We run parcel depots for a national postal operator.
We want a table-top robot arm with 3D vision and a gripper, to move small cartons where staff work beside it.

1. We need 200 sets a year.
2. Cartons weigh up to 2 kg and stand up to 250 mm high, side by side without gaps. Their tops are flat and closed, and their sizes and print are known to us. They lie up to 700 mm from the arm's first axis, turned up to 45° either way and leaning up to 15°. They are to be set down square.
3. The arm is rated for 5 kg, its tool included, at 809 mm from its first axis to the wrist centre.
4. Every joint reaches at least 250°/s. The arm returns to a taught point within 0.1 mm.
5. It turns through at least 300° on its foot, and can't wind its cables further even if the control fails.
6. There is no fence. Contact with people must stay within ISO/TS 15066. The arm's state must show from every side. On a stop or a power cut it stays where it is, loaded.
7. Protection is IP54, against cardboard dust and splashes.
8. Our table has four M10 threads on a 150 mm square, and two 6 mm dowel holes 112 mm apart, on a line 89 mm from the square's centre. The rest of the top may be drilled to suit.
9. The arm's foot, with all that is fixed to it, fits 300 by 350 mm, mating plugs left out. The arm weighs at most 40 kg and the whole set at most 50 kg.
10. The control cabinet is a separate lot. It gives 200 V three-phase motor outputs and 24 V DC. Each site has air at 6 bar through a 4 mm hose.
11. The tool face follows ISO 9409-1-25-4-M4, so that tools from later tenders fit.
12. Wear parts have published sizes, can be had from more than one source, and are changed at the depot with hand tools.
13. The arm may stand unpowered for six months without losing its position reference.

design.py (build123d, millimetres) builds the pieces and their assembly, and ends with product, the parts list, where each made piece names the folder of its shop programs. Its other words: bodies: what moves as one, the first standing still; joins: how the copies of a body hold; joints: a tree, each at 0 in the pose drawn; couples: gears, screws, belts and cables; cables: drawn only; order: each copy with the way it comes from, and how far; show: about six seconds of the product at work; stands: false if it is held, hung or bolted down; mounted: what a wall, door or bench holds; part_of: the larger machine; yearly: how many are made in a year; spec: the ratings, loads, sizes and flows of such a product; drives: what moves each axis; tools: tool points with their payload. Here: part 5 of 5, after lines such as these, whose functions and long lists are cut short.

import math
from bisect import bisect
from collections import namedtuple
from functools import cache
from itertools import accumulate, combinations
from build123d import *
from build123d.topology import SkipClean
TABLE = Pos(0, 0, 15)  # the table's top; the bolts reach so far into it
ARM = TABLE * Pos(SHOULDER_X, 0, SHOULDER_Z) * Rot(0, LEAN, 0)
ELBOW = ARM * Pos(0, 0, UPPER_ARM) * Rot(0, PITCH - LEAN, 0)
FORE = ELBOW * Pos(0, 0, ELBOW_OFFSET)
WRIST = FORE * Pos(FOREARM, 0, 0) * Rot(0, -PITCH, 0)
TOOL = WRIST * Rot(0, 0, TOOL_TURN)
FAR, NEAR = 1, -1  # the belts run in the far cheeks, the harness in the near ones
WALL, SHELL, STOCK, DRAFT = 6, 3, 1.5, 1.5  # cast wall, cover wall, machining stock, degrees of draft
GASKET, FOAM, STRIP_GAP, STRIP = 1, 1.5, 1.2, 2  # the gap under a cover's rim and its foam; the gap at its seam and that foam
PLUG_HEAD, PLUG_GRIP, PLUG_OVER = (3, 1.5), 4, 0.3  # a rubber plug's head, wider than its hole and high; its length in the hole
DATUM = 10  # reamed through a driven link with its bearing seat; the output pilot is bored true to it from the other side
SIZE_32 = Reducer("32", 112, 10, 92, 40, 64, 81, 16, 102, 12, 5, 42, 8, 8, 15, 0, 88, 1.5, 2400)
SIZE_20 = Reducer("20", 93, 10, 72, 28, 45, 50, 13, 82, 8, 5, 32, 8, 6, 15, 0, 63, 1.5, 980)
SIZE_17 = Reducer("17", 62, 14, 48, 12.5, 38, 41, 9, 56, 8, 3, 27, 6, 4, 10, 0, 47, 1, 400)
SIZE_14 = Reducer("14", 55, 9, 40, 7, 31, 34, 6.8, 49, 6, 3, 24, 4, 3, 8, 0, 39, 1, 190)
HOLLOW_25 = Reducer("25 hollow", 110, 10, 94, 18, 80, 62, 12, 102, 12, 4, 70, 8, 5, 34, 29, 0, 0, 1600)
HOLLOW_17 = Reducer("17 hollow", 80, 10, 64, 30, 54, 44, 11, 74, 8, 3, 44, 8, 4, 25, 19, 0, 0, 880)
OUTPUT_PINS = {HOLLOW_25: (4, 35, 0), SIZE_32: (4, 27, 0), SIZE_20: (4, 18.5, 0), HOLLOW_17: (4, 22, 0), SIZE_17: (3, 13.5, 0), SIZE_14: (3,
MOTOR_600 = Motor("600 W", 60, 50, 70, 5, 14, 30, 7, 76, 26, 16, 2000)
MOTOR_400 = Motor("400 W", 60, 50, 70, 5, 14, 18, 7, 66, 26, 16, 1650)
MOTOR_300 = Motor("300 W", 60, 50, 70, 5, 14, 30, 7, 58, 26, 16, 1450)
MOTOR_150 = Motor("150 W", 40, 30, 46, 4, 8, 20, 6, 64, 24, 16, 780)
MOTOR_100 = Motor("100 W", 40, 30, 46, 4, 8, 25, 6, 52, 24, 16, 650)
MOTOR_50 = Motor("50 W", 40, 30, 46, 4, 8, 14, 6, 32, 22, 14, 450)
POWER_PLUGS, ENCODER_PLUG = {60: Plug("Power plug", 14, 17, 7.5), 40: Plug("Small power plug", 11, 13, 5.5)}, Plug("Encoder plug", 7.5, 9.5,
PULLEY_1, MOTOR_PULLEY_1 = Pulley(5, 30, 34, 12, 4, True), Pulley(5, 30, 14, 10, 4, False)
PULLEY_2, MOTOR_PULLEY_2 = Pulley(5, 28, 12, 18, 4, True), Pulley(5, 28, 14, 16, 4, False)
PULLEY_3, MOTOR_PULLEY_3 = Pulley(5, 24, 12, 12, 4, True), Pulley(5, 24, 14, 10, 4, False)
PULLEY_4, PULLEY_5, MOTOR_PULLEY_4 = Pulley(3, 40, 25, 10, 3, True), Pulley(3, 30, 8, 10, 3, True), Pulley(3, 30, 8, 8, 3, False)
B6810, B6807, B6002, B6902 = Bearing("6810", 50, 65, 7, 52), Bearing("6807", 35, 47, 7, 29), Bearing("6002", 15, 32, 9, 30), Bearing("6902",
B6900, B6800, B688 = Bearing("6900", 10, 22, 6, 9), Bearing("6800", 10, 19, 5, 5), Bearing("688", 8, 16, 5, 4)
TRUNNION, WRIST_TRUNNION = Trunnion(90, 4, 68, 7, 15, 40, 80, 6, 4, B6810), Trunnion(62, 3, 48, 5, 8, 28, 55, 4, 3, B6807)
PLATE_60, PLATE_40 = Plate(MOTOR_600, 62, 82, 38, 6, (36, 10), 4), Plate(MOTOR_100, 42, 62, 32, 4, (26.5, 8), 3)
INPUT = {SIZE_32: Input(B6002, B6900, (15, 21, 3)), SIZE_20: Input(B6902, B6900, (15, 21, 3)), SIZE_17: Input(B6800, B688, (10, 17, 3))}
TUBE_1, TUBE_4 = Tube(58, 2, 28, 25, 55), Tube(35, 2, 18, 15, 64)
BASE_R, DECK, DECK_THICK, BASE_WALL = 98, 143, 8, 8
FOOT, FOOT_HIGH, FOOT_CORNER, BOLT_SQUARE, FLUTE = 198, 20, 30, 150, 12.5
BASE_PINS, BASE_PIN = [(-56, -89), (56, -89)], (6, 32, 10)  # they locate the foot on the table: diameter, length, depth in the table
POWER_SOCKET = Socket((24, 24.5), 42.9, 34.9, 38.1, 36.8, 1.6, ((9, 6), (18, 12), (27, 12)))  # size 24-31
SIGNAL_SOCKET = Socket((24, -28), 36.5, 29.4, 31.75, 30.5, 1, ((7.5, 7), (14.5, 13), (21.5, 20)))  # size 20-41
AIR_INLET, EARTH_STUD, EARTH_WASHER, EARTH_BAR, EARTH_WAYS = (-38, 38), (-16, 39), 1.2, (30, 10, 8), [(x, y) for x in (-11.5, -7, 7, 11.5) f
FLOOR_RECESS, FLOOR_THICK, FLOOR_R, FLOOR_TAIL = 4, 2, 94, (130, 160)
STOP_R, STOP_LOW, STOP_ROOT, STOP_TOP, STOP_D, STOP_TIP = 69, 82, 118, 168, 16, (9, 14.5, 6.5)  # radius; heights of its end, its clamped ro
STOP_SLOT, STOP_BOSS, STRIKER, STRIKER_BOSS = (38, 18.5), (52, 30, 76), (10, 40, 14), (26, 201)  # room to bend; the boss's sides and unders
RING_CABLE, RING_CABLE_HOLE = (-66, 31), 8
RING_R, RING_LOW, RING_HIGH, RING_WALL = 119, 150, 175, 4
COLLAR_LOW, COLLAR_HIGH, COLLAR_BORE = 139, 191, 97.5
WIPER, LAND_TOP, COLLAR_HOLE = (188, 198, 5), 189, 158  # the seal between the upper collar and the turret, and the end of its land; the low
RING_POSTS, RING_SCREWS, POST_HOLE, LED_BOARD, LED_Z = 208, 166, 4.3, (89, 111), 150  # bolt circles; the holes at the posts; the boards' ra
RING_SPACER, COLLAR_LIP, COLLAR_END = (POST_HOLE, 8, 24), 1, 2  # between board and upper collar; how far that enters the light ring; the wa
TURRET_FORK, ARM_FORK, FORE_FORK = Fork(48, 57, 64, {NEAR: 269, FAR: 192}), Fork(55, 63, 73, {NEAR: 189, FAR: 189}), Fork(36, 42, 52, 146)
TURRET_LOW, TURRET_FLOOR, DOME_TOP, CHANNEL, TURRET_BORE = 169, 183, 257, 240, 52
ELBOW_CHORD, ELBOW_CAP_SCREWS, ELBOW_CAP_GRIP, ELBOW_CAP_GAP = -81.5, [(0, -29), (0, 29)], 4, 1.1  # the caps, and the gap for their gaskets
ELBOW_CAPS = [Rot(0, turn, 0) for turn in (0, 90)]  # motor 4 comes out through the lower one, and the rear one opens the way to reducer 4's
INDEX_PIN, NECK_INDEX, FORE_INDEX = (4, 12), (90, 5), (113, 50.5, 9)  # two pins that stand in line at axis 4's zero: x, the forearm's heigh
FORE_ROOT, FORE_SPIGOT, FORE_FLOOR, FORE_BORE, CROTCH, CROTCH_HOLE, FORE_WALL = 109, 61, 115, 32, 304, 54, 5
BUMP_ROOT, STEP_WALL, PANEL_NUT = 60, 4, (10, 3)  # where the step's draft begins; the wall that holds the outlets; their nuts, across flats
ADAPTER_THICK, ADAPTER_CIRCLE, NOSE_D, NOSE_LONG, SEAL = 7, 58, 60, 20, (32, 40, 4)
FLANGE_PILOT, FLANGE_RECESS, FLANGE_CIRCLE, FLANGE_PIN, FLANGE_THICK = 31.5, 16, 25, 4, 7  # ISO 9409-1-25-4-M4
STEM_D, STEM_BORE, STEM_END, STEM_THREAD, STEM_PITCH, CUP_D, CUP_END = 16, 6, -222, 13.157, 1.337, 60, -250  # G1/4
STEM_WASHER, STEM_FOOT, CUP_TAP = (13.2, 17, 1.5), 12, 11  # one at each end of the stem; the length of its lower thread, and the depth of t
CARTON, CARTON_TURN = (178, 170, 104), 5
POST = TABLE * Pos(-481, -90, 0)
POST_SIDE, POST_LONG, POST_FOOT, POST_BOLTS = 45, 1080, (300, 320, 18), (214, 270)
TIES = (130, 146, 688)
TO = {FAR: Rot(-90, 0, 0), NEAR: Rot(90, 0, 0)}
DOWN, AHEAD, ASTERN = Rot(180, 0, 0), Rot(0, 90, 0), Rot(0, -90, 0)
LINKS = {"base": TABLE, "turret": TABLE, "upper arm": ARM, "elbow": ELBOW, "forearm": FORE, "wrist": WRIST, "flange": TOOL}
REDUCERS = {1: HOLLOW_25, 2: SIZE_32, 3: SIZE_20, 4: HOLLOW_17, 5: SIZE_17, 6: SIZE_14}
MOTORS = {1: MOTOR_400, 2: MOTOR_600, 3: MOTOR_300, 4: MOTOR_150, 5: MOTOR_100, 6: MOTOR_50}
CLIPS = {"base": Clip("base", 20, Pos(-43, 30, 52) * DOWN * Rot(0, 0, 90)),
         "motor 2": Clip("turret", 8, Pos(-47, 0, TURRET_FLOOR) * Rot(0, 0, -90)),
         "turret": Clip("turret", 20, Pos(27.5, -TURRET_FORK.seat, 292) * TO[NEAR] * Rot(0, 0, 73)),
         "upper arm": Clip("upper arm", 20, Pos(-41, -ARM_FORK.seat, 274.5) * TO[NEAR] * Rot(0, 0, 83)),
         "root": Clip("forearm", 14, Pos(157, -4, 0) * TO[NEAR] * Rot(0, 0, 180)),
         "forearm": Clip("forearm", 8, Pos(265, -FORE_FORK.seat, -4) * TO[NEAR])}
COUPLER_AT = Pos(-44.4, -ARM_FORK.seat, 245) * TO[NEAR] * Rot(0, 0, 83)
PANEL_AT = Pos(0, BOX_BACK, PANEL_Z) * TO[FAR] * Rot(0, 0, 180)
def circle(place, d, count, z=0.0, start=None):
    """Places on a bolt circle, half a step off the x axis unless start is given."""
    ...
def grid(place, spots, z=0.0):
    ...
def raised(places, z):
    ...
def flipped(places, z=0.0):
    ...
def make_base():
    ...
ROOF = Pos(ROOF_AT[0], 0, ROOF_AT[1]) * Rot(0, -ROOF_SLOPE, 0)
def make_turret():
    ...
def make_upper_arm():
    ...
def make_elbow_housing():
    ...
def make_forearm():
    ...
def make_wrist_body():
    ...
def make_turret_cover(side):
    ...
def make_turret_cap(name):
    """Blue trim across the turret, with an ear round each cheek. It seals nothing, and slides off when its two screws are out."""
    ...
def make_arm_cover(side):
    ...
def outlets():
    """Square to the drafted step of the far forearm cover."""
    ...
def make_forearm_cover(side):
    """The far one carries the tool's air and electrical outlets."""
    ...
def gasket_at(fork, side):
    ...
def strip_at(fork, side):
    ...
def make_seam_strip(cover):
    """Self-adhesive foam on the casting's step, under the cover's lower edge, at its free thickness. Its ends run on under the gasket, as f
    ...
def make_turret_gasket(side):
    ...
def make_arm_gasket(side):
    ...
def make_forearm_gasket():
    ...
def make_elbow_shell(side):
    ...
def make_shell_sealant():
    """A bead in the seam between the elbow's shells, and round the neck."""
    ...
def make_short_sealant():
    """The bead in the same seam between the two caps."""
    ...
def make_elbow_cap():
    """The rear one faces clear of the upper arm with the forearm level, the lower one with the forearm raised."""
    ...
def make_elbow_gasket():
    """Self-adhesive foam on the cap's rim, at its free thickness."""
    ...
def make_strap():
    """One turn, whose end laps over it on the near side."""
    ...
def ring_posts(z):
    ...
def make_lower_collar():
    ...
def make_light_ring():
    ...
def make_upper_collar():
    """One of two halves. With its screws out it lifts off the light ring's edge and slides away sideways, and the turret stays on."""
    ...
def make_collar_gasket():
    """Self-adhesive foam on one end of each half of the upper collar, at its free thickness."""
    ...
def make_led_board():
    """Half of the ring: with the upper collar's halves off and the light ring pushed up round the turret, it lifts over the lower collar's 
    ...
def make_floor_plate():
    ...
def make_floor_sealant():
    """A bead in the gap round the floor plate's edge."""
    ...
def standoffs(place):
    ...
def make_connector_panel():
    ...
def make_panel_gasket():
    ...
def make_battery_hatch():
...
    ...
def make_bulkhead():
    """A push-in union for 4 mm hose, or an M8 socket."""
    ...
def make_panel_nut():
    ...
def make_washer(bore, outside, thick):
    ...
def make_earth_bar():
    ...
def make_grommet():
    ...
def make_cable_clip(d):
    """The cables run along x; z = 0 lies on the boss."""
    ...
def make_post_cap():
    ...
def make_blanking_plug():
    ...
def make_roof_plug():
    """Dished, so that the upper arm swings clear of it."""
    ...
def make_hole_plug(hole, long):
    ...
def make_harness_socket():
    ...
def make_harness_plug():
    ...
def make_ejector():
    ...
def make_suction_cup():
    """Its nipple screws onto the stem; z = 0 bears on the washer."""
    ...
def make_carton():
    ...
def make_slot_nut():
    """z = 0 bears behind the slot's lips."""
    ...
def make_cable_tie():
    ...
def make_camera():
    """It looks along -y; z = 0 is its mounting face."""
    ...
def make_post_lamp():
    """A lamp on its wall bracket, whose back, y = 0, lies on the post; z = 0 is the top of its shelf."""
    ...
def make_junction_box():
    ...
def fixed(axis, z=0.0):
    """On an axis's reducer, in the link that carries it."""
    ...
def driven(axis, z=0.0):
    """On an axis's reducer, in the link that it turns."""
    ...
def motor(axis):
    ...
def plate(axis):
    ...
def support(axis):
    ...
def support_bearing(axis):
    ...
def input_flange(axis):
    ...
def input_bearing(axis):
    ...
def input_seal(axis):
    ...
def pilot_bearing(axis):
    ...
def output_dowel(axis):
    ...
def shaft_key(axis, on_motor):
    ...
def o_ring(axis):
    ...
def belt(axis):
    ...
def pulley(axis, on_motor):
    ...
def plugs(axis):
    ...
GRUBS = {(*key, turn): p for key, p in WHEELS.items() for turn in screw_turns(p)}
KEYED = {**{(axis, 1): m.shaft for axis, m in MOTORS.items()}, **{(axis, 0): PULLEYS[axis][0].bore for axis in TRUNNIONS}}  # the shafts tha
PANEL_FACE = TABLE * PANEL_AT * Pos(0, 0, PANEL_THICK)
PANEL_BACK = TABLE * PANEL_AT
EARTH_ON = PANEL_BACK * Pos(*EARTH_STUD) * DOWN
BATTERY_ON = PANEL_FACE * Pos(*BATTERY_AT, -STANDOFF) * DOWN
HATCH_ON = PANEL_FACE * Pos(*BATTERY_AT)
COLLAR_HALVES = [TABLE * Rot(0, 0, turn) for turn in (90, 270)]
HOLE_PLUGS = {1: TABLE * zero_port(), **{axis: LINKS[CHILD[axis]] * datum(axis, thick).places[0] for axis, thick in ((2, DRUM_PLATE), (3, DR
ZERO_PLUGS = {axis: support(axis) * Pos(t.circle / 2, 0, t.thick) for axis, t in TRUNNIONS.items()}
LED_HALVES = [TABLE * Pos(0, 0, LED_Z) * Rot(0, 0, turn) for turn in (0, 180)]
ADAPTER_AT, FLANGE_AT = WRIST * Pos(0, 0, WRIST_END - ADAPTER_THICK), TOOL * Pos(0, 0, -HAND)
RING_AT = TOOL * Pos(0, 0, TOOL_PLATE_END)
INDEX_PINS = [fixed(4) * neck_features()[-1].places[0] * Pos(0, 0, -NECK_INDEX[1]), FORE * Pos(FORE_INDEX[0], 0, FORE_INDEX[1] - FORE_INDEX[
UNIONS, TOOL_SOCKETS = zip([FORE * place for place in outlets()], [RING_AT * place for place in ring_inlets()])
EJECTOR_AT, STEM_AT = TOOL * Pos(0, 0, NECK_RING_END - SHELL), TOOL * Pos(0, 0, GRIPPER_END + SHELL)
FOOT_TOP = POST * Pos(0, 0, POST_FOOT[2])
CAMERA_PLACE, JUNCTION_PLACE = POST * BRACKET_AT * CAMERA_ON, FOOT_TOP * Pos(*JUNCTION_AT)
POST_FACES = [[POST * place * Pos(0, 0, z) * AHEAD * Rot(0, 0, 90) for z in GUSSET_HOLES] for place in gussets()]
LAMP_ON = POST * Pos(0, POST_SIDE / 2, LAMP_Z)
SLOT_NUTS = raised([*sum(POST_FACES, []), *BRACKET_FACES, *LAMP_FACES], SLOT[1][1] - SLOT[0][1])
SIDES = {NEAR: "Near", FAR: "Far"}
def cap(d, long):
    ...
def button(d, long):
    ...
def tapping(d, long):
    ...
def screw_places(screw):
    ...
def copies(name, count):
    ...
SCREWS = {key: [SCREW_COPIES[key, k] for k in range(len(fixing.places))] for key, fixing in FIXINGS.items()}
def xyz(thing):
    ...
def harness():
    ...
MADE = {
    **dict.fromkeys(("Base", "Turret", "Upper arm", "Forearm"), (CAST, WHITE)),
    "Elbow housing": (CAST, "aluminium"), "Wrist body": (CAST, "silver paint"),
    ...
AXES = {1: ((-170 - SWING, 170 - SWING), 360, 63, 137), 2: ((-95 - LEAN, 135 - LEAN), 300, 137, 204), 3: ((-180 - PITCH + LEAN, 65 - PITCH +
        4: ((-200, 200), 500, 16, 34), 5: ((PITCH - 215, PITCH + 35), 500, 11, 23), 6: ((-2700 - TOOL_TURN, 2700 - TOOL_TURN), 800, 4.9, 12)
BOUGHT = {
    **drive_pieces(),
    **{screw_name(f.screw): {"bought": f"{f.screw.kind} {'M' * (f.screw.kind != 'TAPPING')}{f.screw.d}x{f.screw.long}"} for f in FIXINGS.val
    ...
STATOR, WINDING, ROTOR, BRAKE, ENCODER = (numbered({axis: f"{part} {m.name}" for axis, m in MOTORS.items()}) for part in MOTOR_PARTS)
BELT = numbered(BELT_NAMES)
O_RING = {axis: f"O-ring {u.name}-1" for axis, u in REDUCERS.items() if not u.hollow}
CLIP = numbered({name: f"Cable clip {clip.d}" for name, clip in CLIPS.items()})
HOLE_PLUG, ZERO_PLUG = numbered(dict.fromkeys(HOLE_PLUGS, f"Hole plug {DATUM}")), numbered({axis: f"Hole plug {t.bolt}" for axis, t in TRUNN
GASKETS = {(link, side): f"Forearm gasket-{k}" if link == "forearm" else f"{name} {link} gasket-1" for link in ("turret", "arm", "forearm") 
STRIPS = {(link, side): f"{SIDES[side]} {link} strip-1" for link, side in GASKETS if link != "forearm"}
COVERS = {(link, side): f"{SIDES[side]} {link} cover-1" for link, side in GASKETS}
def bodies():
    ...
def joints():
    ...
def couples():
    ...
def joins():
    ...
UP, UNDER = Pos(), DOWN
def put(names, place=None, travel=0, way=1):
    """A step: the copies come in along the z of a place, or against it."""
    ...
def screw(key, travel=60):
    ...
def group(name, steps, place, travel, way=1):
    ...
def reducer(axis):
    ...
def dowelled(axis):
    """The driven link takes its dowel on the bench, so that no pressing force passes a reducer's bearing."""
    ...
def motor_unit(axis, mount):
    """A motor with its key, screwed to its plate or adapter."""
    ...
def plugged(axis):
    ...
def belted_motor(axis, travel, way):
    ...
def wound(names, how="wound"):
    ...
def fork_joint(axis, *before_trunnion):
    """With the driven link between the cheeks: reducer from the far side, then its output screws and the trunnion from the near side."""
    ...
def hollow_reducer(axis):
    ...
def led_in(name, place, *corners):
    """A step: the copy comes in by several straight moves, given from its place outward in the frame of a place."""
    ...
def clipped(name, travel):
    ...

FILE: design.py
def order():
    fore, up_arm = FORE * AHEAD, ARM
    panel = [put("Connector panel-1"), put(copies("Standoff", 4), PANEL_FACE, 15), put(["Power socket-1", "Signal socket-1"], PANEL_FACE, 30, -1), screw("sockets"), put("Air inlet-1", PANEL_FACE, 15),
             put("Toothed washer-1", EARTH_ON, 10), put("Earth bar-1", EARTH_ON, 15), screw("earth", 30), put("Battery board-1", BATTERY_ON, 30), screw("battery", 30)]
    collar = [put("Turret seal-1")]
    for k, place in enumerate(COLLAR_HALVES, 1):
        collar += group(f"collar half {k}", [put(f"Upper collar-{k}"), put(f"Collar gasket-{k}", place * ASTERN, 10)], place * AHEAD, 120)
    ring = [put("Lower collar-1"), put(copies("LED board", 2), UP, 10), put(copies("Ring spacer", 4), UP, 10), put("Light ring-1", UP, 10), *group("upper collar", collar, UP, 10), screw("collars", 50)]
    hatch = group("hatch", [put("Battery hatch-1"), put("Hatch gasket-1", HATCH_ON, 10, -1)], HATCH_ON, 10)
    elbow = [*dowelled(3), *belted_motor(4, 140, 1), *hollow_reducer(4), wound([BELT[4]]), *group("neck", [put("Neck-1"), put("Index pin-1", ELBOW, 15)], fore, 50), screw("reducer 4")]
    for side, name in SIDES.items():
        elbow += [put(f"{name} elbow shell-1", TO[side], 70), screw(f"{name} elbow shell")]
    elbow += [wound(["Shell sealant-1", "Short sealant-1"], "poured")]
    for k, place in enumerate(ELBOW_CAPS, 1):
        elbow += [*group(f"elbow cap {k}", [put(f"Elbow cap-{k}"), put(f"Elbow gasket-{k}", ELBOW * place, 10)], ELBOW * place, 30, -1), screw(f"elbow cap {k}")]
    clamp = group("cable clamp", [put("Wrist cable clamp-1"), screw("clamp slit", 20)], TO[NEAR], 30)
    motor_6 = [led_in("Wrist cable arm-1", WRIST, (0, 17, 0), (0, 17, -90)), screw("cable arm", 90), put(copies("Adapter dowel", 2), UNDER, 20),
               *group("motor unit 6", motor_unit(6, "Motor adapter-1"), UNDER, 90), screw("adapter"), plugged(6), *clamp, screw("cable clamp", 30)]
    steps = [put("Base-1"), put(copies("Base dowel", 2), UNDER, 30), put("Stop pin-1", UP, 70), *hollow_reducer(1), screw("reducer 1"), wound([BELT[1]]), *belted_motor(1, 160, -1), put("Grommet-1", UP, 15),
             put("Panel gasket-1", PANEL_FACE, 10), *group("panel", panel, PANEL_FACE, 40), screw("panel"), *hatch, screw("hatch", 20), *clipped("base", 70),
             put("Floor plate-1", UNDER, 20), screw("floor"), wound(["Floor sealant-1"], "poured"), screw("table", 190),
             *group("ring", ring, UP, 50), screw("ring"), *group("turret", [*dowelled(1), put("Striker-1", UNDER, 40)], UP, 50), screw("output 1", 280),
             led_in(CLIP["motor 2"], TABLE, (0, 0, 20), (40, 0, 20), (40, 0, 260)), screw("motor 2 clip", 260), *belted_motor(2, 170, 1), put("Roof plug-1", ROOF, 20), put(HOLE_PLUG[1], ROOF, 20),
             *group("upper arm", dowelled(2), up_arm, 200), *fork_joint(2), *belted_motor(3, 150, 1), *group("elbow", elbow, up_arm, 220), *fork_joint(3),
             *group("forearm", [*dowelled(4), put("Index pin-2", FORE, 15)], fore, 40), screw("output 4", 350), put("Blanking plug-1", fore, 150), screw("top port", 20), *belted_motor(5, 130, 1),
             *group("wrist", dowelled(5), fore, 130), *fork_joint(5, *motor_6), *group("reducer 6", [put(reducer(6)), put(O_RING[6], UP, 10)], UNDER, 20), screw("generator", 30),
             *group("nose", [put("Wrist nose-1"), put("Lip seal-1", UNDER, 10)], UNDER, 25), screw("reducer 6"), *group("tool flange", dowelled(6), UNDER, 15), screw("output 6"),
             put("Harness socket-1", TO[NEAR], 30), screw("harness socket", 30), led_in("Harness plug-1", ARM * COUPLER_AT, (10, 0, 0), (10, 0, 30)),
             *clipped("turret", 30), *clipped("upper arm", 30), *clipped("root", 70), *clipped("forearm", 30), *[put(strip, TO[side], 50) for (_, side), strip in STRIPS.items()]]
    for (link, side), cover in COVERS.items():
        fitted = [put(copies("Panel nut", 2), TO[NEAR], 40), put(["Air outlet-1", "Tool socket-1"], FORE * outlets()[0], 190)] * ((link, side) == ("forearm", FAR))
        steps += [*group(f"{SIDES[side]} {link} cover", [put(cover), *fitted, put(GASKETS[link, side], TO[side], 10, -1)], TO[side], 50), screw(f"{SIDES[side]} {link} cover", 70)]
    gripper = [put("Gripper ring-1"), put(["Air outlet-2", "Tool socket-2"], UNIONS[1], 15), put("Gripper cap-1", UNDER, 30), put("Ejector-1", UNDER, 30), screw("ejector", 100),
               put("Gripper shell-1", UNDER, 80), screw("gripper shell"), put("Sealing washer-1", UNDER, 10), put("Stem-1", UNDER, 20)]
    steps += [put("Rear turret cap-1", ASTERN, 150), put("Front turret cap-1", AHEAD, 110), *[screw(f"{name} cap ears", 70) for name in SIDES.values()],
              wound(["Strap-1"]), *group("tool plate", [put("Tool plate-1"), put("Flange dowel-1", UP, 15)], UNDER, 15), screw("tool plate"),
              *group("gripper", gripper, UNDER, 15), screw("gripper ring", 120), put("Sealing washer-2", UNDER, 15), put("Suction cup-1", UNDER, 15), put("Carton-1", UNDER, 10)]
    post = [put("Post foot-1"), put("Post-1", UP, 10), put(copies("Slot nut", len(SLOT_NUTS)), UP, POST_LONG)]
    for k, faces in enumerate(POST_FACES, 1):
        post += [put(f"Gusset-{k}", faces[0], 140), screw(f"gusset {k}", 150)]
    head = [put("Camera bracket-1"), put("Camera-1", CAMERA_PLACE, 10), screw("camera", 20)]
    post += [screw("gusset feet", 110), *group("camera", head, CAMERA_PLACE, 20), screw("bracket"), put("Post lamp-1", TO[FAR], 20), screw("post lamp"), put("Junction box-1", UP, 10), screw("junction box"),
             wound(copies("Cable tie", len(TIES)), "tied"), put("Post cap-1", UP, 15)]
    return steps + [*group("post", post, ASTERN, 50), screw("post foot")]


def pose(*angles, seconds):
    return {"move": {f"axis {axis}": angle for axis, angle in enumerate(angles, 1)}, "seconds": seconds}


if __name__ == "__main__":
    assembly = Compound(children=[
        TABLE * make_base(),  # Base-1
        *[place * make_dowel(*BASE_PIN[:2]) for place in grid(TABLE, BASE_PINS, -BASE_PIN[2])],  # Base dowel
        TABLE * Pos(0, 0, FLOOR_RECESS - FLOOR_THICK) * make_floor_plate(),  # Floor plate-1
        TABLE * Pos(0, 0, FLOOR_RECESS - FLOOR_THICK) * make_floor_sealant(),  # Floor sealant-1
        TABLE * PANEL_AT * Pos(0, 0, -GASKET) * make_panel_gasket(),  # Panel gasket-1
        TABLE * PANEL_AT * make_connector_panel(),  # Connector panel-1
        EARTH_ON * make_washer(4.3, 8, EARTH_WASHER),  # Toothed washer-1
        EARTH_ON * Pos(0, 0, EARTH_WASHER) * make_earth_bar(),  # Earth bar-1
        PANEL_BACK * Pos(*POWER_SOCKET.at) * make_socket(POWER_SOCKET),  # Power socket-1
        PANEL_BACK * Pos(*SIGNAL_SOCKET.at) * make_socket(SIGNAL_SOCKET),  # Signal socket-1
        *[place * make_standoff() for place in flipped(standoffs(PANEL_FACE))],  # Standoff
        BATTERY_ON * make_battery_board(),  # Battery board-1
        HATCH_ON * make_battery_hatch(),  # Battery hatch-1
        HATCH_ON * Pos(0, 0, GASKET - FOAM) * make_hatch_gasket(),  # Hatch gasket-1
        PANEL_FACE * Pos(*AIR_INLET) * make_bulkhead(),  # Air inlet-1
        *[place * make_bulkhead() for place in UNIONS],  # Air outlet
        *[place * make_bulkhead() for place in TOOL_SOCKETS],  # Tool socket
        *[FORE * place * make_panel_nut() for place in raised(outlets(), -STEP_WALL)],  # Panel nut
        TABLE * Pos(0, -STOP_R, STOP_LOW) * make_stop_pin(),  # Stop pin-1
        TABLE * Pos(-STOP_R, 0, TURRET_LOW - STRIKER[2]) * make_dowel(*STRIKER[:2]),  # Striker-1
        TABLE * Pos(*RING_CABLE, DECK) * make_grommet(),  # Grommet-1
        *[LINKS[clip.link] * clip.place * make_cable_clip(clip.d) for clip in CLIPS.values() if clip.d == 20],  # Cable clip 20
        *[LINKS[clip.link] * clip.place * make_cable_clip(clip.d) for clip in CLIPS.values() if clip.d == 14],  # Cable clip 14
        *[LINKS[clip.link] * clip.place * make_cable_clip(clip.d) for clip in CLIPS.values() if clip.d == 8],  # Cable clip 8
        TABLE * make_lower_collar(),  # Lower collar-1
        *[place * make_led_board() for place in LED_HALVES],  # LED board
        TABLE * Pos(0, 0, RING_LOW) * make_light_ring(),  # Light ring-1
        *[TABLE * place * make_washer(*RING_SPACER) for place in ring_posts(LED_Z + 1.6)],  # Ring spacer
        *[place * make_upper_collar() for place in COLLAR_HALVES],  # Upper collar
        *[place * Pos(GASKET / 2, 0) * Rot(0, 0, -90) * TO[NEAR] * make_collar_gasket() for place in COLLAR_HALVES],  # Collar gasket
        TABLE * Pos(0, 0, COLLAR_HIGH - SHELL) * DOWN * make_lip_seal(*WIPER),  # Turret seal-1
        TABLE * make_turret(),  # Turret-1
        TABLE * make_turret_cover(NEAR),  # Near turret cover-1
        TABLE * gasket_at(TURRET_FORK, NEAR) * make_turret_gasket(NEAR),  # Near turret gasket-1
        TABLE * strip_at(TURRET_FORK, NEAR) * make_seam_strip(make_turret_cover(NEAR)),  # Near turret strip-1
        TABLE * make_turret_cover(FAR),  # Far turret cover-1
        TABLE * gasket_at(TURRET_FORK, FAR) * make_turret_gasket(FAR),  # Far turret gasket-1
        TABLE * strip_at(TURRET_FORK, FAR) * make_seam_strip(make_turret_cover(FAR)),  # Far turret strip-1
        TABLE * make_turret_cap("rear"),  # Rear turret cap-1
        TABLE * make_turret_cap("front"),  # Front turret cap-1
        TABLE * ROOF * make_roof_plug(),  # Roof plug-1
        *[place * make_hole_plug(DATUM, PLUG_GRIP) for place in HOLE_PLUGS.values()],  # Hole plug 10
        *[ZERO_PLUGS[axis] * make_hole_plug(TRUNNION.bolt, TRUNNION.thick + PLUG_GRIP) for axis in (2, 3)],  # Hole plug 4
        ZERO_PLUGS[5] * make_hole_plug(WRIST_TRUNNION.bolt, WRIST_TRUNNION.thick + PLUG_GRIP),  # Hole plug 3-1
        ARM * make_upper_arm(),  # Upper arm-1
        ARM * make_arm_cover(NEAR),  # Near arm cover-1
        ARM * gasket_at(ARM_FORK, NEAR) * make_arm_gasket(NEAR),  # Near arm gasket-1
        ARM * strip_at(ARM_FORK, NEAR) * make_seam_strip(make_arm_cover(NEAR)),  # Near arm strip-1
        ARM * make_arm_cover(FAR),  # Far arm cover-1
        ARM * gasket_at(ARM_FORK, FAR) * make_arm_gasket(FAR),  # Far arm gasket-1
        ARM * strip_at(ARM_FORK, FAR) * make_seam_strip(make_arm_cover(FAR)),  # Far arm strip-1
        ARM * COUPLER_AT * make_harness_socket(),  # Harness socket-1
        ARM * COUPLER_AT * make_harness_plug(),  # Harness plug-1
        ARM * make_strap(),  # Strap-1
        ELBOW * make_elbow_housing(),  # Elbow housing-1
        ELBOW * make_elbow_shell(NEAR),  # Near elbow shell-1
        ELBOW * make_elbow_shell(FAR),  # Far elbow shell-1

        ELBOW * make_shell_sealant(),  # Shell sealant-1
        ELBOW * make_short_sealant(),  # Short sealant-1
        *[ELBOW * place * make_elbow_cap() for place in ELBOW_CAPS],  # Elbow cap
        *[ELBOW * place * Pos(0, 0, ELBOW_CHORD + (ELBOW_CAP_GAP - STRIP) / 2) * make_elbow_gasket() for place in ELBOW_CAPS],  # Elbow gasket
        fixed(4) * make_neck(),  # Neck-1
        *[place * make_dowel(*INDEX_PIN) for place in INDEX_PINS],  # Index pin
        FORE * make_forearm(),  # Forearm-1
        FORE * make_forearm_cover(NEAR),  # Near forearm cover-1
        FORE * make_forearm_cover(FAR),  # Far forearm cover-1
        *[FORE * gasket_at(FORE_FORK, side) * make_forearm_gasket() for side in SIDES],  # Forearm gasket
        FORE * Pos(CROTCH, 0, 0) * AHEAD * make_blanking_plug(),  # Blanking plug-1
        WRIST * make_wrist_body(),  # Wrist body-1
        WRIST * make_cable_arm(),  # Wrist cable arm-1
        WRIST * make_cable_clamp(),  # Wrist cable clamp-1
        ADAPTER_AT * make_motor_adapter(),  # Motor adapter-1
        *[place * make_dowel(3, 10) for place in circle(ADAPTER_AT, ADAPTER_CIRCLE, 2, ADAPTER_THICK - 4)],  # Adapter dowel
        fixed(6) * make_wrist_nose(),  # Wrist nose-1
        fixed(6, NOSE_END) * make_lip_seal(*SEAL),  # Lip seal-1
        FLANGE_AT * make_tool_flange(),  # Tool flange-1
        FLANGE_AT * flange_places(0)[1][0] * Pos(0, 0, -3) * make_dowel(FLANGE_PIN, 8),  # Flange dowel-1
        fixed(1) * make_circular_spline(HOLLOW_25),  # Circular spline 25 hollow-1
        fixed(1) * make_output_bearing(HOLLOW_25),  # Output bearing 25 hollow-1
        driven(1) * make_flexspline(HOLLOW_25),  # Flexspline 25 hollow-1
        fixed(1) * make_wave_generator(1),  # Wave generator 25 hollow-1
        fixed(2) * make_circular_spline(SIZE_32),  # Circular spline 32-1
        fixed(2) * make_output_bearing(SIZE_32),  # Output bearing 32-1
        driven(2) * make_flexspline(SIZE_32),  # Flexspline 32-1
        fixed(2) * make_wave_generator(2),  # Wave generator 32-1
        o_ring(2) * make_o_ring(SIZE_32),  # O-ring 32-1
        input_flange(2) * make_input_flange(SIZE_32),  # Input flange 32-1
        fixed(3) * make_circular_spline(SIZE_20),  # Circular spline 20-1
        fixed(3) * make_output_bearing(SIZE_20),  # Output bearing 20-1
        driven(3) * make_flexspline(SIZE_20),  # Flexspline 20-1
        fixed(3) * make_wave_generator(3),  # Wave generator 20-1
        o_ring(3) * make_o_ring(SIZE_20),  # O-ring 20-1
        input_flange(3) * make_input_flange(SIZE_20),  # Input flange 20-1
        fixed(4) * make_circular_spline(HOLLOW_17),  # Circular spline 17 hollow-1
        fixed(4) * make_output_bearing(HOLLOW_17),  # Output bearing 17 hollow-1
        driven(4) * make_flexspline(HOLLOW_17),  # Flexspline 17 hollow-1
        fixed(4) * make_wave_generator(4),  # Wave generator 17 hollow-1
        fixed(5) * make_circular_spline(SIZE_17),  # Circular spline 17-1
        fixed(5) * make_output_bearing(SIZE_17),  # Output bearing 17-1
        driven(5) * make_flexspline(SIZE_17),  # Flexspline 17-1
        fixed(5) * make_wave_generator(5),  # Wave generator 17-1
        o_ring(5) * make_o_ring(SIZE_17),  # O-ring 17-1
        input_flange(5) * make_input_flange(SIZE_17),  # Input flange 17-1
        fixed(6) * make_circular_spline(SIZE_14),  # Circular spline 14-1
        fixed(6) * make_output_bearing(SIZE_14),  # Output bearing 14-1
        driven(6) * make_flexspline(SIZE_14),  # Flexspline 14-1
        fixed(6) * make_wave_generator(6),  # Wave generator 14-1
        o_ring(6) * make_o_ring(SIZE_14),  # O-ring 14-1
        *[output_dowel(axis) * make_dowel(4, 8) for axis, u in REDUCERS.items() if OUTPUT_PINS[u][0] == 4],  # Output dowel 4
        *[output_dowel(axis) * make_dowel(3, 6) for axis, u in REDUCERS.items() if OUTPUT_PINS[u][0] == 3],  # Output dowel 3
        driven(1, -HOLLOW_25.reach) * make_cable_tube(TUBE_1),  # Base cable tube-1
        driven(4, -HOLLOW_17.reach) * make_cable_tube(TUBE_4),  # Elbow cable tube-1
        motor(1) * make_stator(MOTOR_400),  # Stator 400 W-1
        motor(1) * make_winding(MOTOR_400),  # Winding 400 W-1
        motor(1) * make_rotor(MOTOR_400),  # Rotor 400 W-1
        motor(1) * make_brake(MOTOR_400),  # Brake 400 W-1
        motor(1) * make_encoder(MOTOR_400),  # Encoder 400 W-1
        motor(2) * make_stator(MOTOR_600),  # Stator 600 W-1
        motor(2) * make_winding(MOTOR_600),  # Winding 600 W-1
        motor(2) * make_rotor(MOTOR_600),  # Rotor 600 W-1
        motor(2) * make_brake(MOTOR_600),  # Brake 600 W-1
        motor(2) * make_encoder(MOTOR_600),  # Encoder 600 W-1
        motor(3) * make_stator(MOTOR_300),  # Stator 300 W-1
        motor(3) * make_winding(MOTOR_300),  # Winding 300 W-1
        motor(3) * make_rotor(MOTOR_300),  # Rotor 300 W-1
        motor(3) * make_brake(MOTOR_300),  # Brake 300 W-1
        motor(3) * make_encoder(MOTOR_300),  # Encoder 300 W-1
        motor(4) * make_stator(MOTOR_150),  # Stator 150 W-1
        motor(4) * make_winding(MOTOR_150),  # Winding 150 W-1
        motor(4) * make_rotor(MOTOR_150),  # Rotor 150 W-1
        motor(4) * make_brake(MOTOR_150),  # Brake 150 W-1
        motor(4) * make_encoder(MOTOR_150),  # Encoder 150 W-1
        motor(5) * make_stator(MOTOR_100),  # Stator 100 W-1
        motor(5) * make_winding(MOTOR_100),  # Winding 100 W-1
        motor(5) * make_rotor(MOTOR_100),  # Rotor 100 W-1
        motor(5) * make_brake(MOTOR_100),  # Brake 100 W-1
        motor(5) * make_encoder(MOTOR_100),  # Encoder 100 W-1
        motor(6) * make_stator(MOTOR_50),  # Stator 50 W-1
        motor(6) * make_winding(MOTOR_50),  # Winding 50 W-1
        motor(6) * make_rotor(MOTOR_50),  # Rotor 50 W-1
        motor(6) * make_brake(MOTOR_50),  # Brake 50 W-1
        motor(6) * make_encoder(MOTOR_50),  # Encoder 50 W-1
        *[plugs(axis)[0] * make_plug(POWER_PLUGS[60]) for axis in (1, 2, 3)],  # Power plug
        *[plugs(axis)[0] * make_plug(POWER_PLUGS[40]) for axis in (4, 5, 6)],  # Small power plug
        *[plugs(axis)[1] * make_plug(ENCODER_PLUG) for axis in MOTORS],  # Encoder plug
        *[plate(axis) * make_motor_plate(PLATE_60) for axis in (1, 2, 3)],  # Motor plate 60
        *[plate(axis) * make_motor_plate(PLATE_40) for axis in (4, 5)],  # Motor plate 40
        pulley(1, 0) * make_pulley(PULLEY_1),  # Pulley 30 T bore 34-1
        pulley(1, 1) * make_pulley(MOTOR_PULLEY_1),  # Motor pulley 30 T bore 14-1
        pulley(2, 0) * make_pulley(PULLEY_2),  # Pulley 28 T bore 12-1
        pulley(2, 1) * make_pulley(MOTOR_PULLEY_2),  # Motor pulley 28 T bore 14-1
        pulley(3, 0) * make_pulley(PULLEY_3),  # Pulley 24 T bore 12-1
        pulley(3, 1) * make_pulley(MOTOR_PULLEY_3),  # Motor pulley 24 T bore 14-1
        pulley(4, 0) * make_pulley(PULLEY_4),  # Pulley 40 T bore 25-1
        pulley(5, 0) * make_pulley(PULLEY_5),  # Pulley 30 T bore 8-1
        *[pulley(axis, 1) * make_pulley(MOTOR_PULLEY_4) for axis in (4, 5)],  # Motor pulley 30 T bore 8
        *[pulley(*key) * set_screw_at(p, turn) * make_set_screw(4) for (*key, turn), p in GRUBS.items() if p.screw == 4],  # Set screw M4x4
        *[pulley(*key) * set_screw_at(p, turn) * make_set_screw(3) for (*key, turn), p in GRUBS.items() if p.screw == 3],  # Set screw M3x4
        *[shaft_key(*key) * make_key(d) for key, d in KEYED.items() if d == 14],  # Key 5x5x12
        *[shaft_key(*key) * make_key(d) for key, d in KEYED.items() if d == 12],  # Key 4x4x10
        *[shaft_key(*key) * make_key(d) for key, d in KEYED.items() if d == 8],  # Key 3x3x8
        belt(1) * make_belt(1),  # Base belt-1
        belt(2) * make_belt(2),  # Shoulder belt-1
        belt(3) * make_belt(3),  # Elbow belt-1
        belt(4) * make_belt(4),  # Roll belt-1
        belt(5) * make_belt(5),  # Wrist belt-1
        *[support(axis) * make_trunnion(TRUNNION) for axis in (2, 3)],  # Trunnion
        support(5) * make_trunnion(WRIST_TRUNNION),  # Wrist trunnion-1
        *[support_bearing(axis) * make_bearing_ring(B6810, False) for axis in (2, 3)],  # Inner ring 6810
        *[support_bearing(axis) * make_bearing_ring(B6810, True) for axis in (2, 3)],  # Outer ring 6810
        support_bearing(5) * make_bearing_ring(B6807, False),  # Inner ring 6807-1
        support_bearing(5) * make_bearing_ring(B6807, True),  # Outer ring 6807-1
        input_bearing(2) * make_bearing_ring(B6002, False),  # Inner ring 6002-1
        input_bearing(2) * make_bearing_ring(B6002, True),  # Outer ring 6002-1
        input_bearing(3) * make_bearing_ring(B6902, False),  # Inner ring 6902-1
        input_bearing(3) * make_bearing_ring(B6902, True),  # Outer ring 6902-1
        input_bearing(5) * make_bearing_ring(B6800, False),  # Inner ring 6800-1
        input_bearing(5) * make_bearing_ring(B6800, True),  # Outer ring 6800-1
        *[pilot_bearing(axis) * make_bearing_ring(B6900, False) for axis in (2, 3)],  # Inner ring 6900
        *[pilot_bearing(axis) * make_bearing_ring(B6900, True) for axis in (2, 3)],  # Outer ring 6900
        pilot_bearing(5) * make_bearing_ring(B688, False),  # Inner ring 688-1
        pilot_bearing(5) * make_bearing_ring(B688, True),  # Outer ring 688-1
        *[input_seal(axis) * make_lip_seal(*INPUT[SIZE_32].seal) for axis in (2, 3)],  # Shaft seal 15
        input_seal(5) * make_lip_seal(*INPUT[SIZE_17].seal),  # Shaft seal 10-1
        FLANGE_AT * make_tool_plate(),  # Tool plate-1
        RING_AT * make_gripper_ring(),  # Gripper ring-1
        TOOL * make_gripper_cap(),  # Gripper cap-1
        EJECTOR_AT * make_ejector(),  # Ejector-1
        TOOL * make_gripper_shell(),  # Gripper shell-1
        *[STEM_AT * Pos(0, 0, z) * make_washer(*STEM_WASHER) for z in (STEM_SHOULDER, -STEM_LONG - STEM_WASHER[2])],  # Sealing washer
        STEM_AT * make_stem(),  # Stem-1
        TOOL * Pos(0, 0, STEM_END - STEM_WASHER[2]) * make_suction_cup(),  # Suction cup-1
        WRIST * Pos(0, 0, CUP_END) * Rot(0, 0, CARTON_TURN) * make_carton(),  # Carton-1
        POST * make_post_foot(),  # Post foot-1
        FOOT_TOP * make_post(),  # Post-1
        FOOT_TOP * Pos(0, 0, POST_LONG) * make_post_cap(),  # Post cap-1
        *[POST * place * GUSSET_AT * make_gusset() for place in gussets()],  # Gusset
        *[place * make_slot_nut() for place in SLOT_NUTS],  # Slot nut
        POST * BRACKET_AT * make_camera_bracket(),  # Camera bracket-1
        CAMERA_PLACE * make_camera(),  # Camera-1
        JUNCTION_PLACE * make_junction_box(),  # Junction box-1
        LAMP_ON * make_post_lamp(),  # Post lamp-1
        *[POST * Pos(0, 0, z) * make_cable_tie() for z in TIES],  # Cable tie
        *[place * make_screw(*cap(3, 6)) for place in screw_places(cap(3, 6))],  # Cap screw M3x6
        *[place * make_screw(*cap(3, 8)) for place in screw_places(cap(3, 8))],  # Cap screw M3x8
        *[place * make_screw(*cap(3, 10)) for place in screw_places(cap(3, 10))],  # Cap screw M3x10
        *[place * make_screw(*cap(3, 12)) for place in screw_places(cap(3, 12))],  # Cap screw M3x12
        *[place * make_screw(*cap(3, 22)) for place in screw_places(cap(3, 22))],  # Cap screw M3x22
        *[place * make_screw(*cap(3, 30)) for place in screw_places(cap(3, 30))],  # Cap screw M3x30
        *[place * make_screw(*cap(4, 8)) for place in screw_places(cap(4, 8))],  # Cap screw M4x8
        *[place * make_screw(*cap(4, 10)) for place in screw_places(cap(4, 10))],  # Cap screw M4x10
        *[place * make_screw(*cap(4, 12)) for place in screw_places(cap(4, 12))],  # Cap screw M4x12
        *[place * make_screw(*cap(4, 14)) for place in screw_places(cap(4, 14))],  # Cap screw M4x14
        *[place * make_screw(*cap(4, 16)) for place in screw_places(cap(4, 16))],  # Cap screw M4x16
        *[place * make_screw(*cap(4, 20)) for place in screw_places(cap(4, 20))],  # Cap screw M4x20
        *[place * make_screw(*cap(5, 12)) for place in screw_places(cap(5, 12))],  # Cap screw M5x12
        *[place * make_screw(*cap(5, 20)) for place in screw_places(cap(5, 20))],  # Cap screw M5x20
        *[place * make_screw(*cap(6, 12)) for place in screw_places(cap(6, 12))],  # Cap screw M6x12
        *[place * make_screw(*cap(6, 16)) for place in screw_places(cap(6, 16))],  # Cap screw M6x16
        *[place * make_screw(*cap(6, 20)) for place in screw_places(cap(6, 20))],  # Cap screw M6x20
        *[place * make_screw(*cap(8, 20)) for place in screw_places(cap(8, 20))],  # Cap screw M8x20
        *[place * make_screw(*cap(10, 35)) for place in screw_places(cap(10, 35))],  # Cap screw M10x35
        *[place * make_screw(*cap(12, 30)) for place in screw_places(cap(12, 30))],  # Cap screw M12x30
        *[place * make_screw(*button(3, 8)) for place in screw_places(button(3, 8))],  # Button screw M3x8
        *[place * make_screw(*button(3, 22)) for place in screw_places(button(3, 22))],  # Button screw M3x22
        *[place * make_screw(*button(5, 8)) for place in screw_places(button(5, 8))],  # Button screw M5x8
        *[place * make_screw(*button(5, 20)) for place in screw_places(button(5, 20))],  # Button screw M5x20
        *[place * make_screw(*tapping(2.9, 13)) for place in screw_places(tapping(2.9, 13))],  # Tapping screw 2.9x13
        *[place * make_screw(*tapping(3.9, 38)) for place in screw_places(tapping(3.9, 38))],  # Tapping screw 3.9x38
    ])

product = {
    "name": "Six-axis collaborative arm with camera guidance",
    "yearly": 200,
    "pieces": {**{name: {"folder": name.lower().replace(" ", "_"), "material": material, "finish": finish} for name, (material, finish) in MADE.items()}, **BOUGHT},
    "bodies": bodies(),
    "joins": joins(),
    # The ranges are the bare arm's. With this gripper the controller keeps axis 5 short of its last 16 degrees upward, for the tool plate's tab,
    # and axis 6 between -45 and 90, for the loop
    "joints": joints(),
    "couples": couples(),
    "drives": [{"joint": f"axis {axis}", "by": [STATOR[axis], ROTOR[axis]], "rated": rated, "peak": peak, "speed": speed, "brake": True} for axis, (_, speed, rated, peak) in AXES.items()],
    "tools": [{"on": "Tool flange-1", "at": xyz(FLANGE_AT), "payload_kg": 5}],
    # The controller stands in a cabinet of its own, on 230 V behind a 16 A breaker. It holds the six servo drives, each with its current and overload limit, the fused 24 V
    # and brake outputs, and the two-channel stop circuit, whose stop button, enabling switch and scanner take the torque off the drives and drop the brakes.
    # Power socket, all 31 poles: 18 for drives 1 to 6, 200 V three-phase, 2.7, 4, 2, 1.5, 1.1 and 0.6 A and three times that at peak, to each motor's power plug by its orange cable
    #   (4 x 0.75 + 2 x 0.25 mm2 FEP); 12 for brake outputs 1 to 6, 24 V 0.3 A each, on the thin pair of the same cable; one for protective earth.
    #   Protective earth: the yellow wire, 1.5 mm2, to the earth bar, and through the panel's bare seat to the base; from the bar, each other link by the 0.75 mm2 earth core of the motor that it carries.
    # Signal socket, 38 of its 41 poles: 24 for encoder inputs 1 to 6, 5 V 0.15 A and a data pair each, by the green cables, and 6 for their screens; 4 for 24 V 0.2 A and three colour outputs
    #   to the LED boards; 4 for 24 V 2 A and two signals to the tool socket, and from there by the loop to the ejector's valve and vacuum switch.
    # Encoder backup, 3.6 V 0.3 mA: the last pair of each green cable leaves it at the socket's clamp, and goes in the red sleeve to its own two poles of the battery board's plug.
    # The cables of motors 3 to 6, the tool's lead and the air pass the harness socket and plug in the upper arm: 6 poles for each motor, 7 for each encoder and 4 for the tool.
    # Air, 6 bar: by the hose on the table to the union on the panel, through axes 1 to 4 to the union on the forearm, and from there by the loop to the ejector.
    # Camera: 24 V 0.6 A by the black cable and its network by the blue one, both from the junction box on the post's foot, into whose inlets the controller's leads plug.
    # Post lamp: the light ring's three colour outputs, 24 V 0.1 A, by the grey cable from the same box, whose 24 V inlet has five poles.
    "cables": harness(),
    # A belt is looped over its reducer's pulley and slid onto the motor's plain one with the plate slack; the plate is then drawn tight with a spring gauge.
    # Belt 1 goes round the harness, and comes off over the two sockets, which unscrew from the panel's back.
    # Belt 4 goes round it too. With both elbow caps and the near arm cover off, it is slackened, lifted off its pulleys, and led back along the cables, through the hollow trunnion
    # and over the harness plug; axis 3 and the elbow's shells stay as they are.
    # The harness is pulled in before its clips are closed, and its plugs are crimped on after
    "order": order(),
    "show": [{"light": True, "seconds": 0.3}, pose(-115, -20, -20, 70, -35, 90, seconds=1.8), pose(-60, 5, -5, 0, 0, 45, seconds=1.2), pose(-60, 29, 0, 0, -29, 45, seconds=0.9),
             pose(60, -5, -10, 0, 15, -30, seconds=1.5), pose(0, 0, 0, 0, 0, 0, seconds=1)],
    "stands": False,
    "mounted": ["Base-1", "Post foot-1", *SCREWS["table"], *SCREWS["post foot"]],
    "part_of": "work cell with a drilled table",
    # For IP54, covers, elbow caps, panel and hatch have gaskets on unbroken lands, the elbow's shells and the floor plate beads of sealant, and the holes for mastering and assembly rubber plugs;
    # a wiper closes the collar's gap round the turret.
    "spec": {"grams": 44000,  # the arm's 34 kg, and an estimated 10 kg for gripper, post and camera
             "ip": 54,
             "mates": [["Tool flange-1", f"PCD {FLANGE_CIRCLE}"], ["Base-1", f"holes {BOLT_SQUARE}"], ["Stem-1", "G1/4"]],
             "flows": [{"of": "air", "bar": 0.85, "in": xyz(TOOL * Pos(0, 0, CUP_END + 2)), "out": xyz(STEM_AT * Pos(0, 0, 20)), "bore": STEM_BORE - 1}]},  # from the cup to the ejector; the pressure is so much below the air's
}
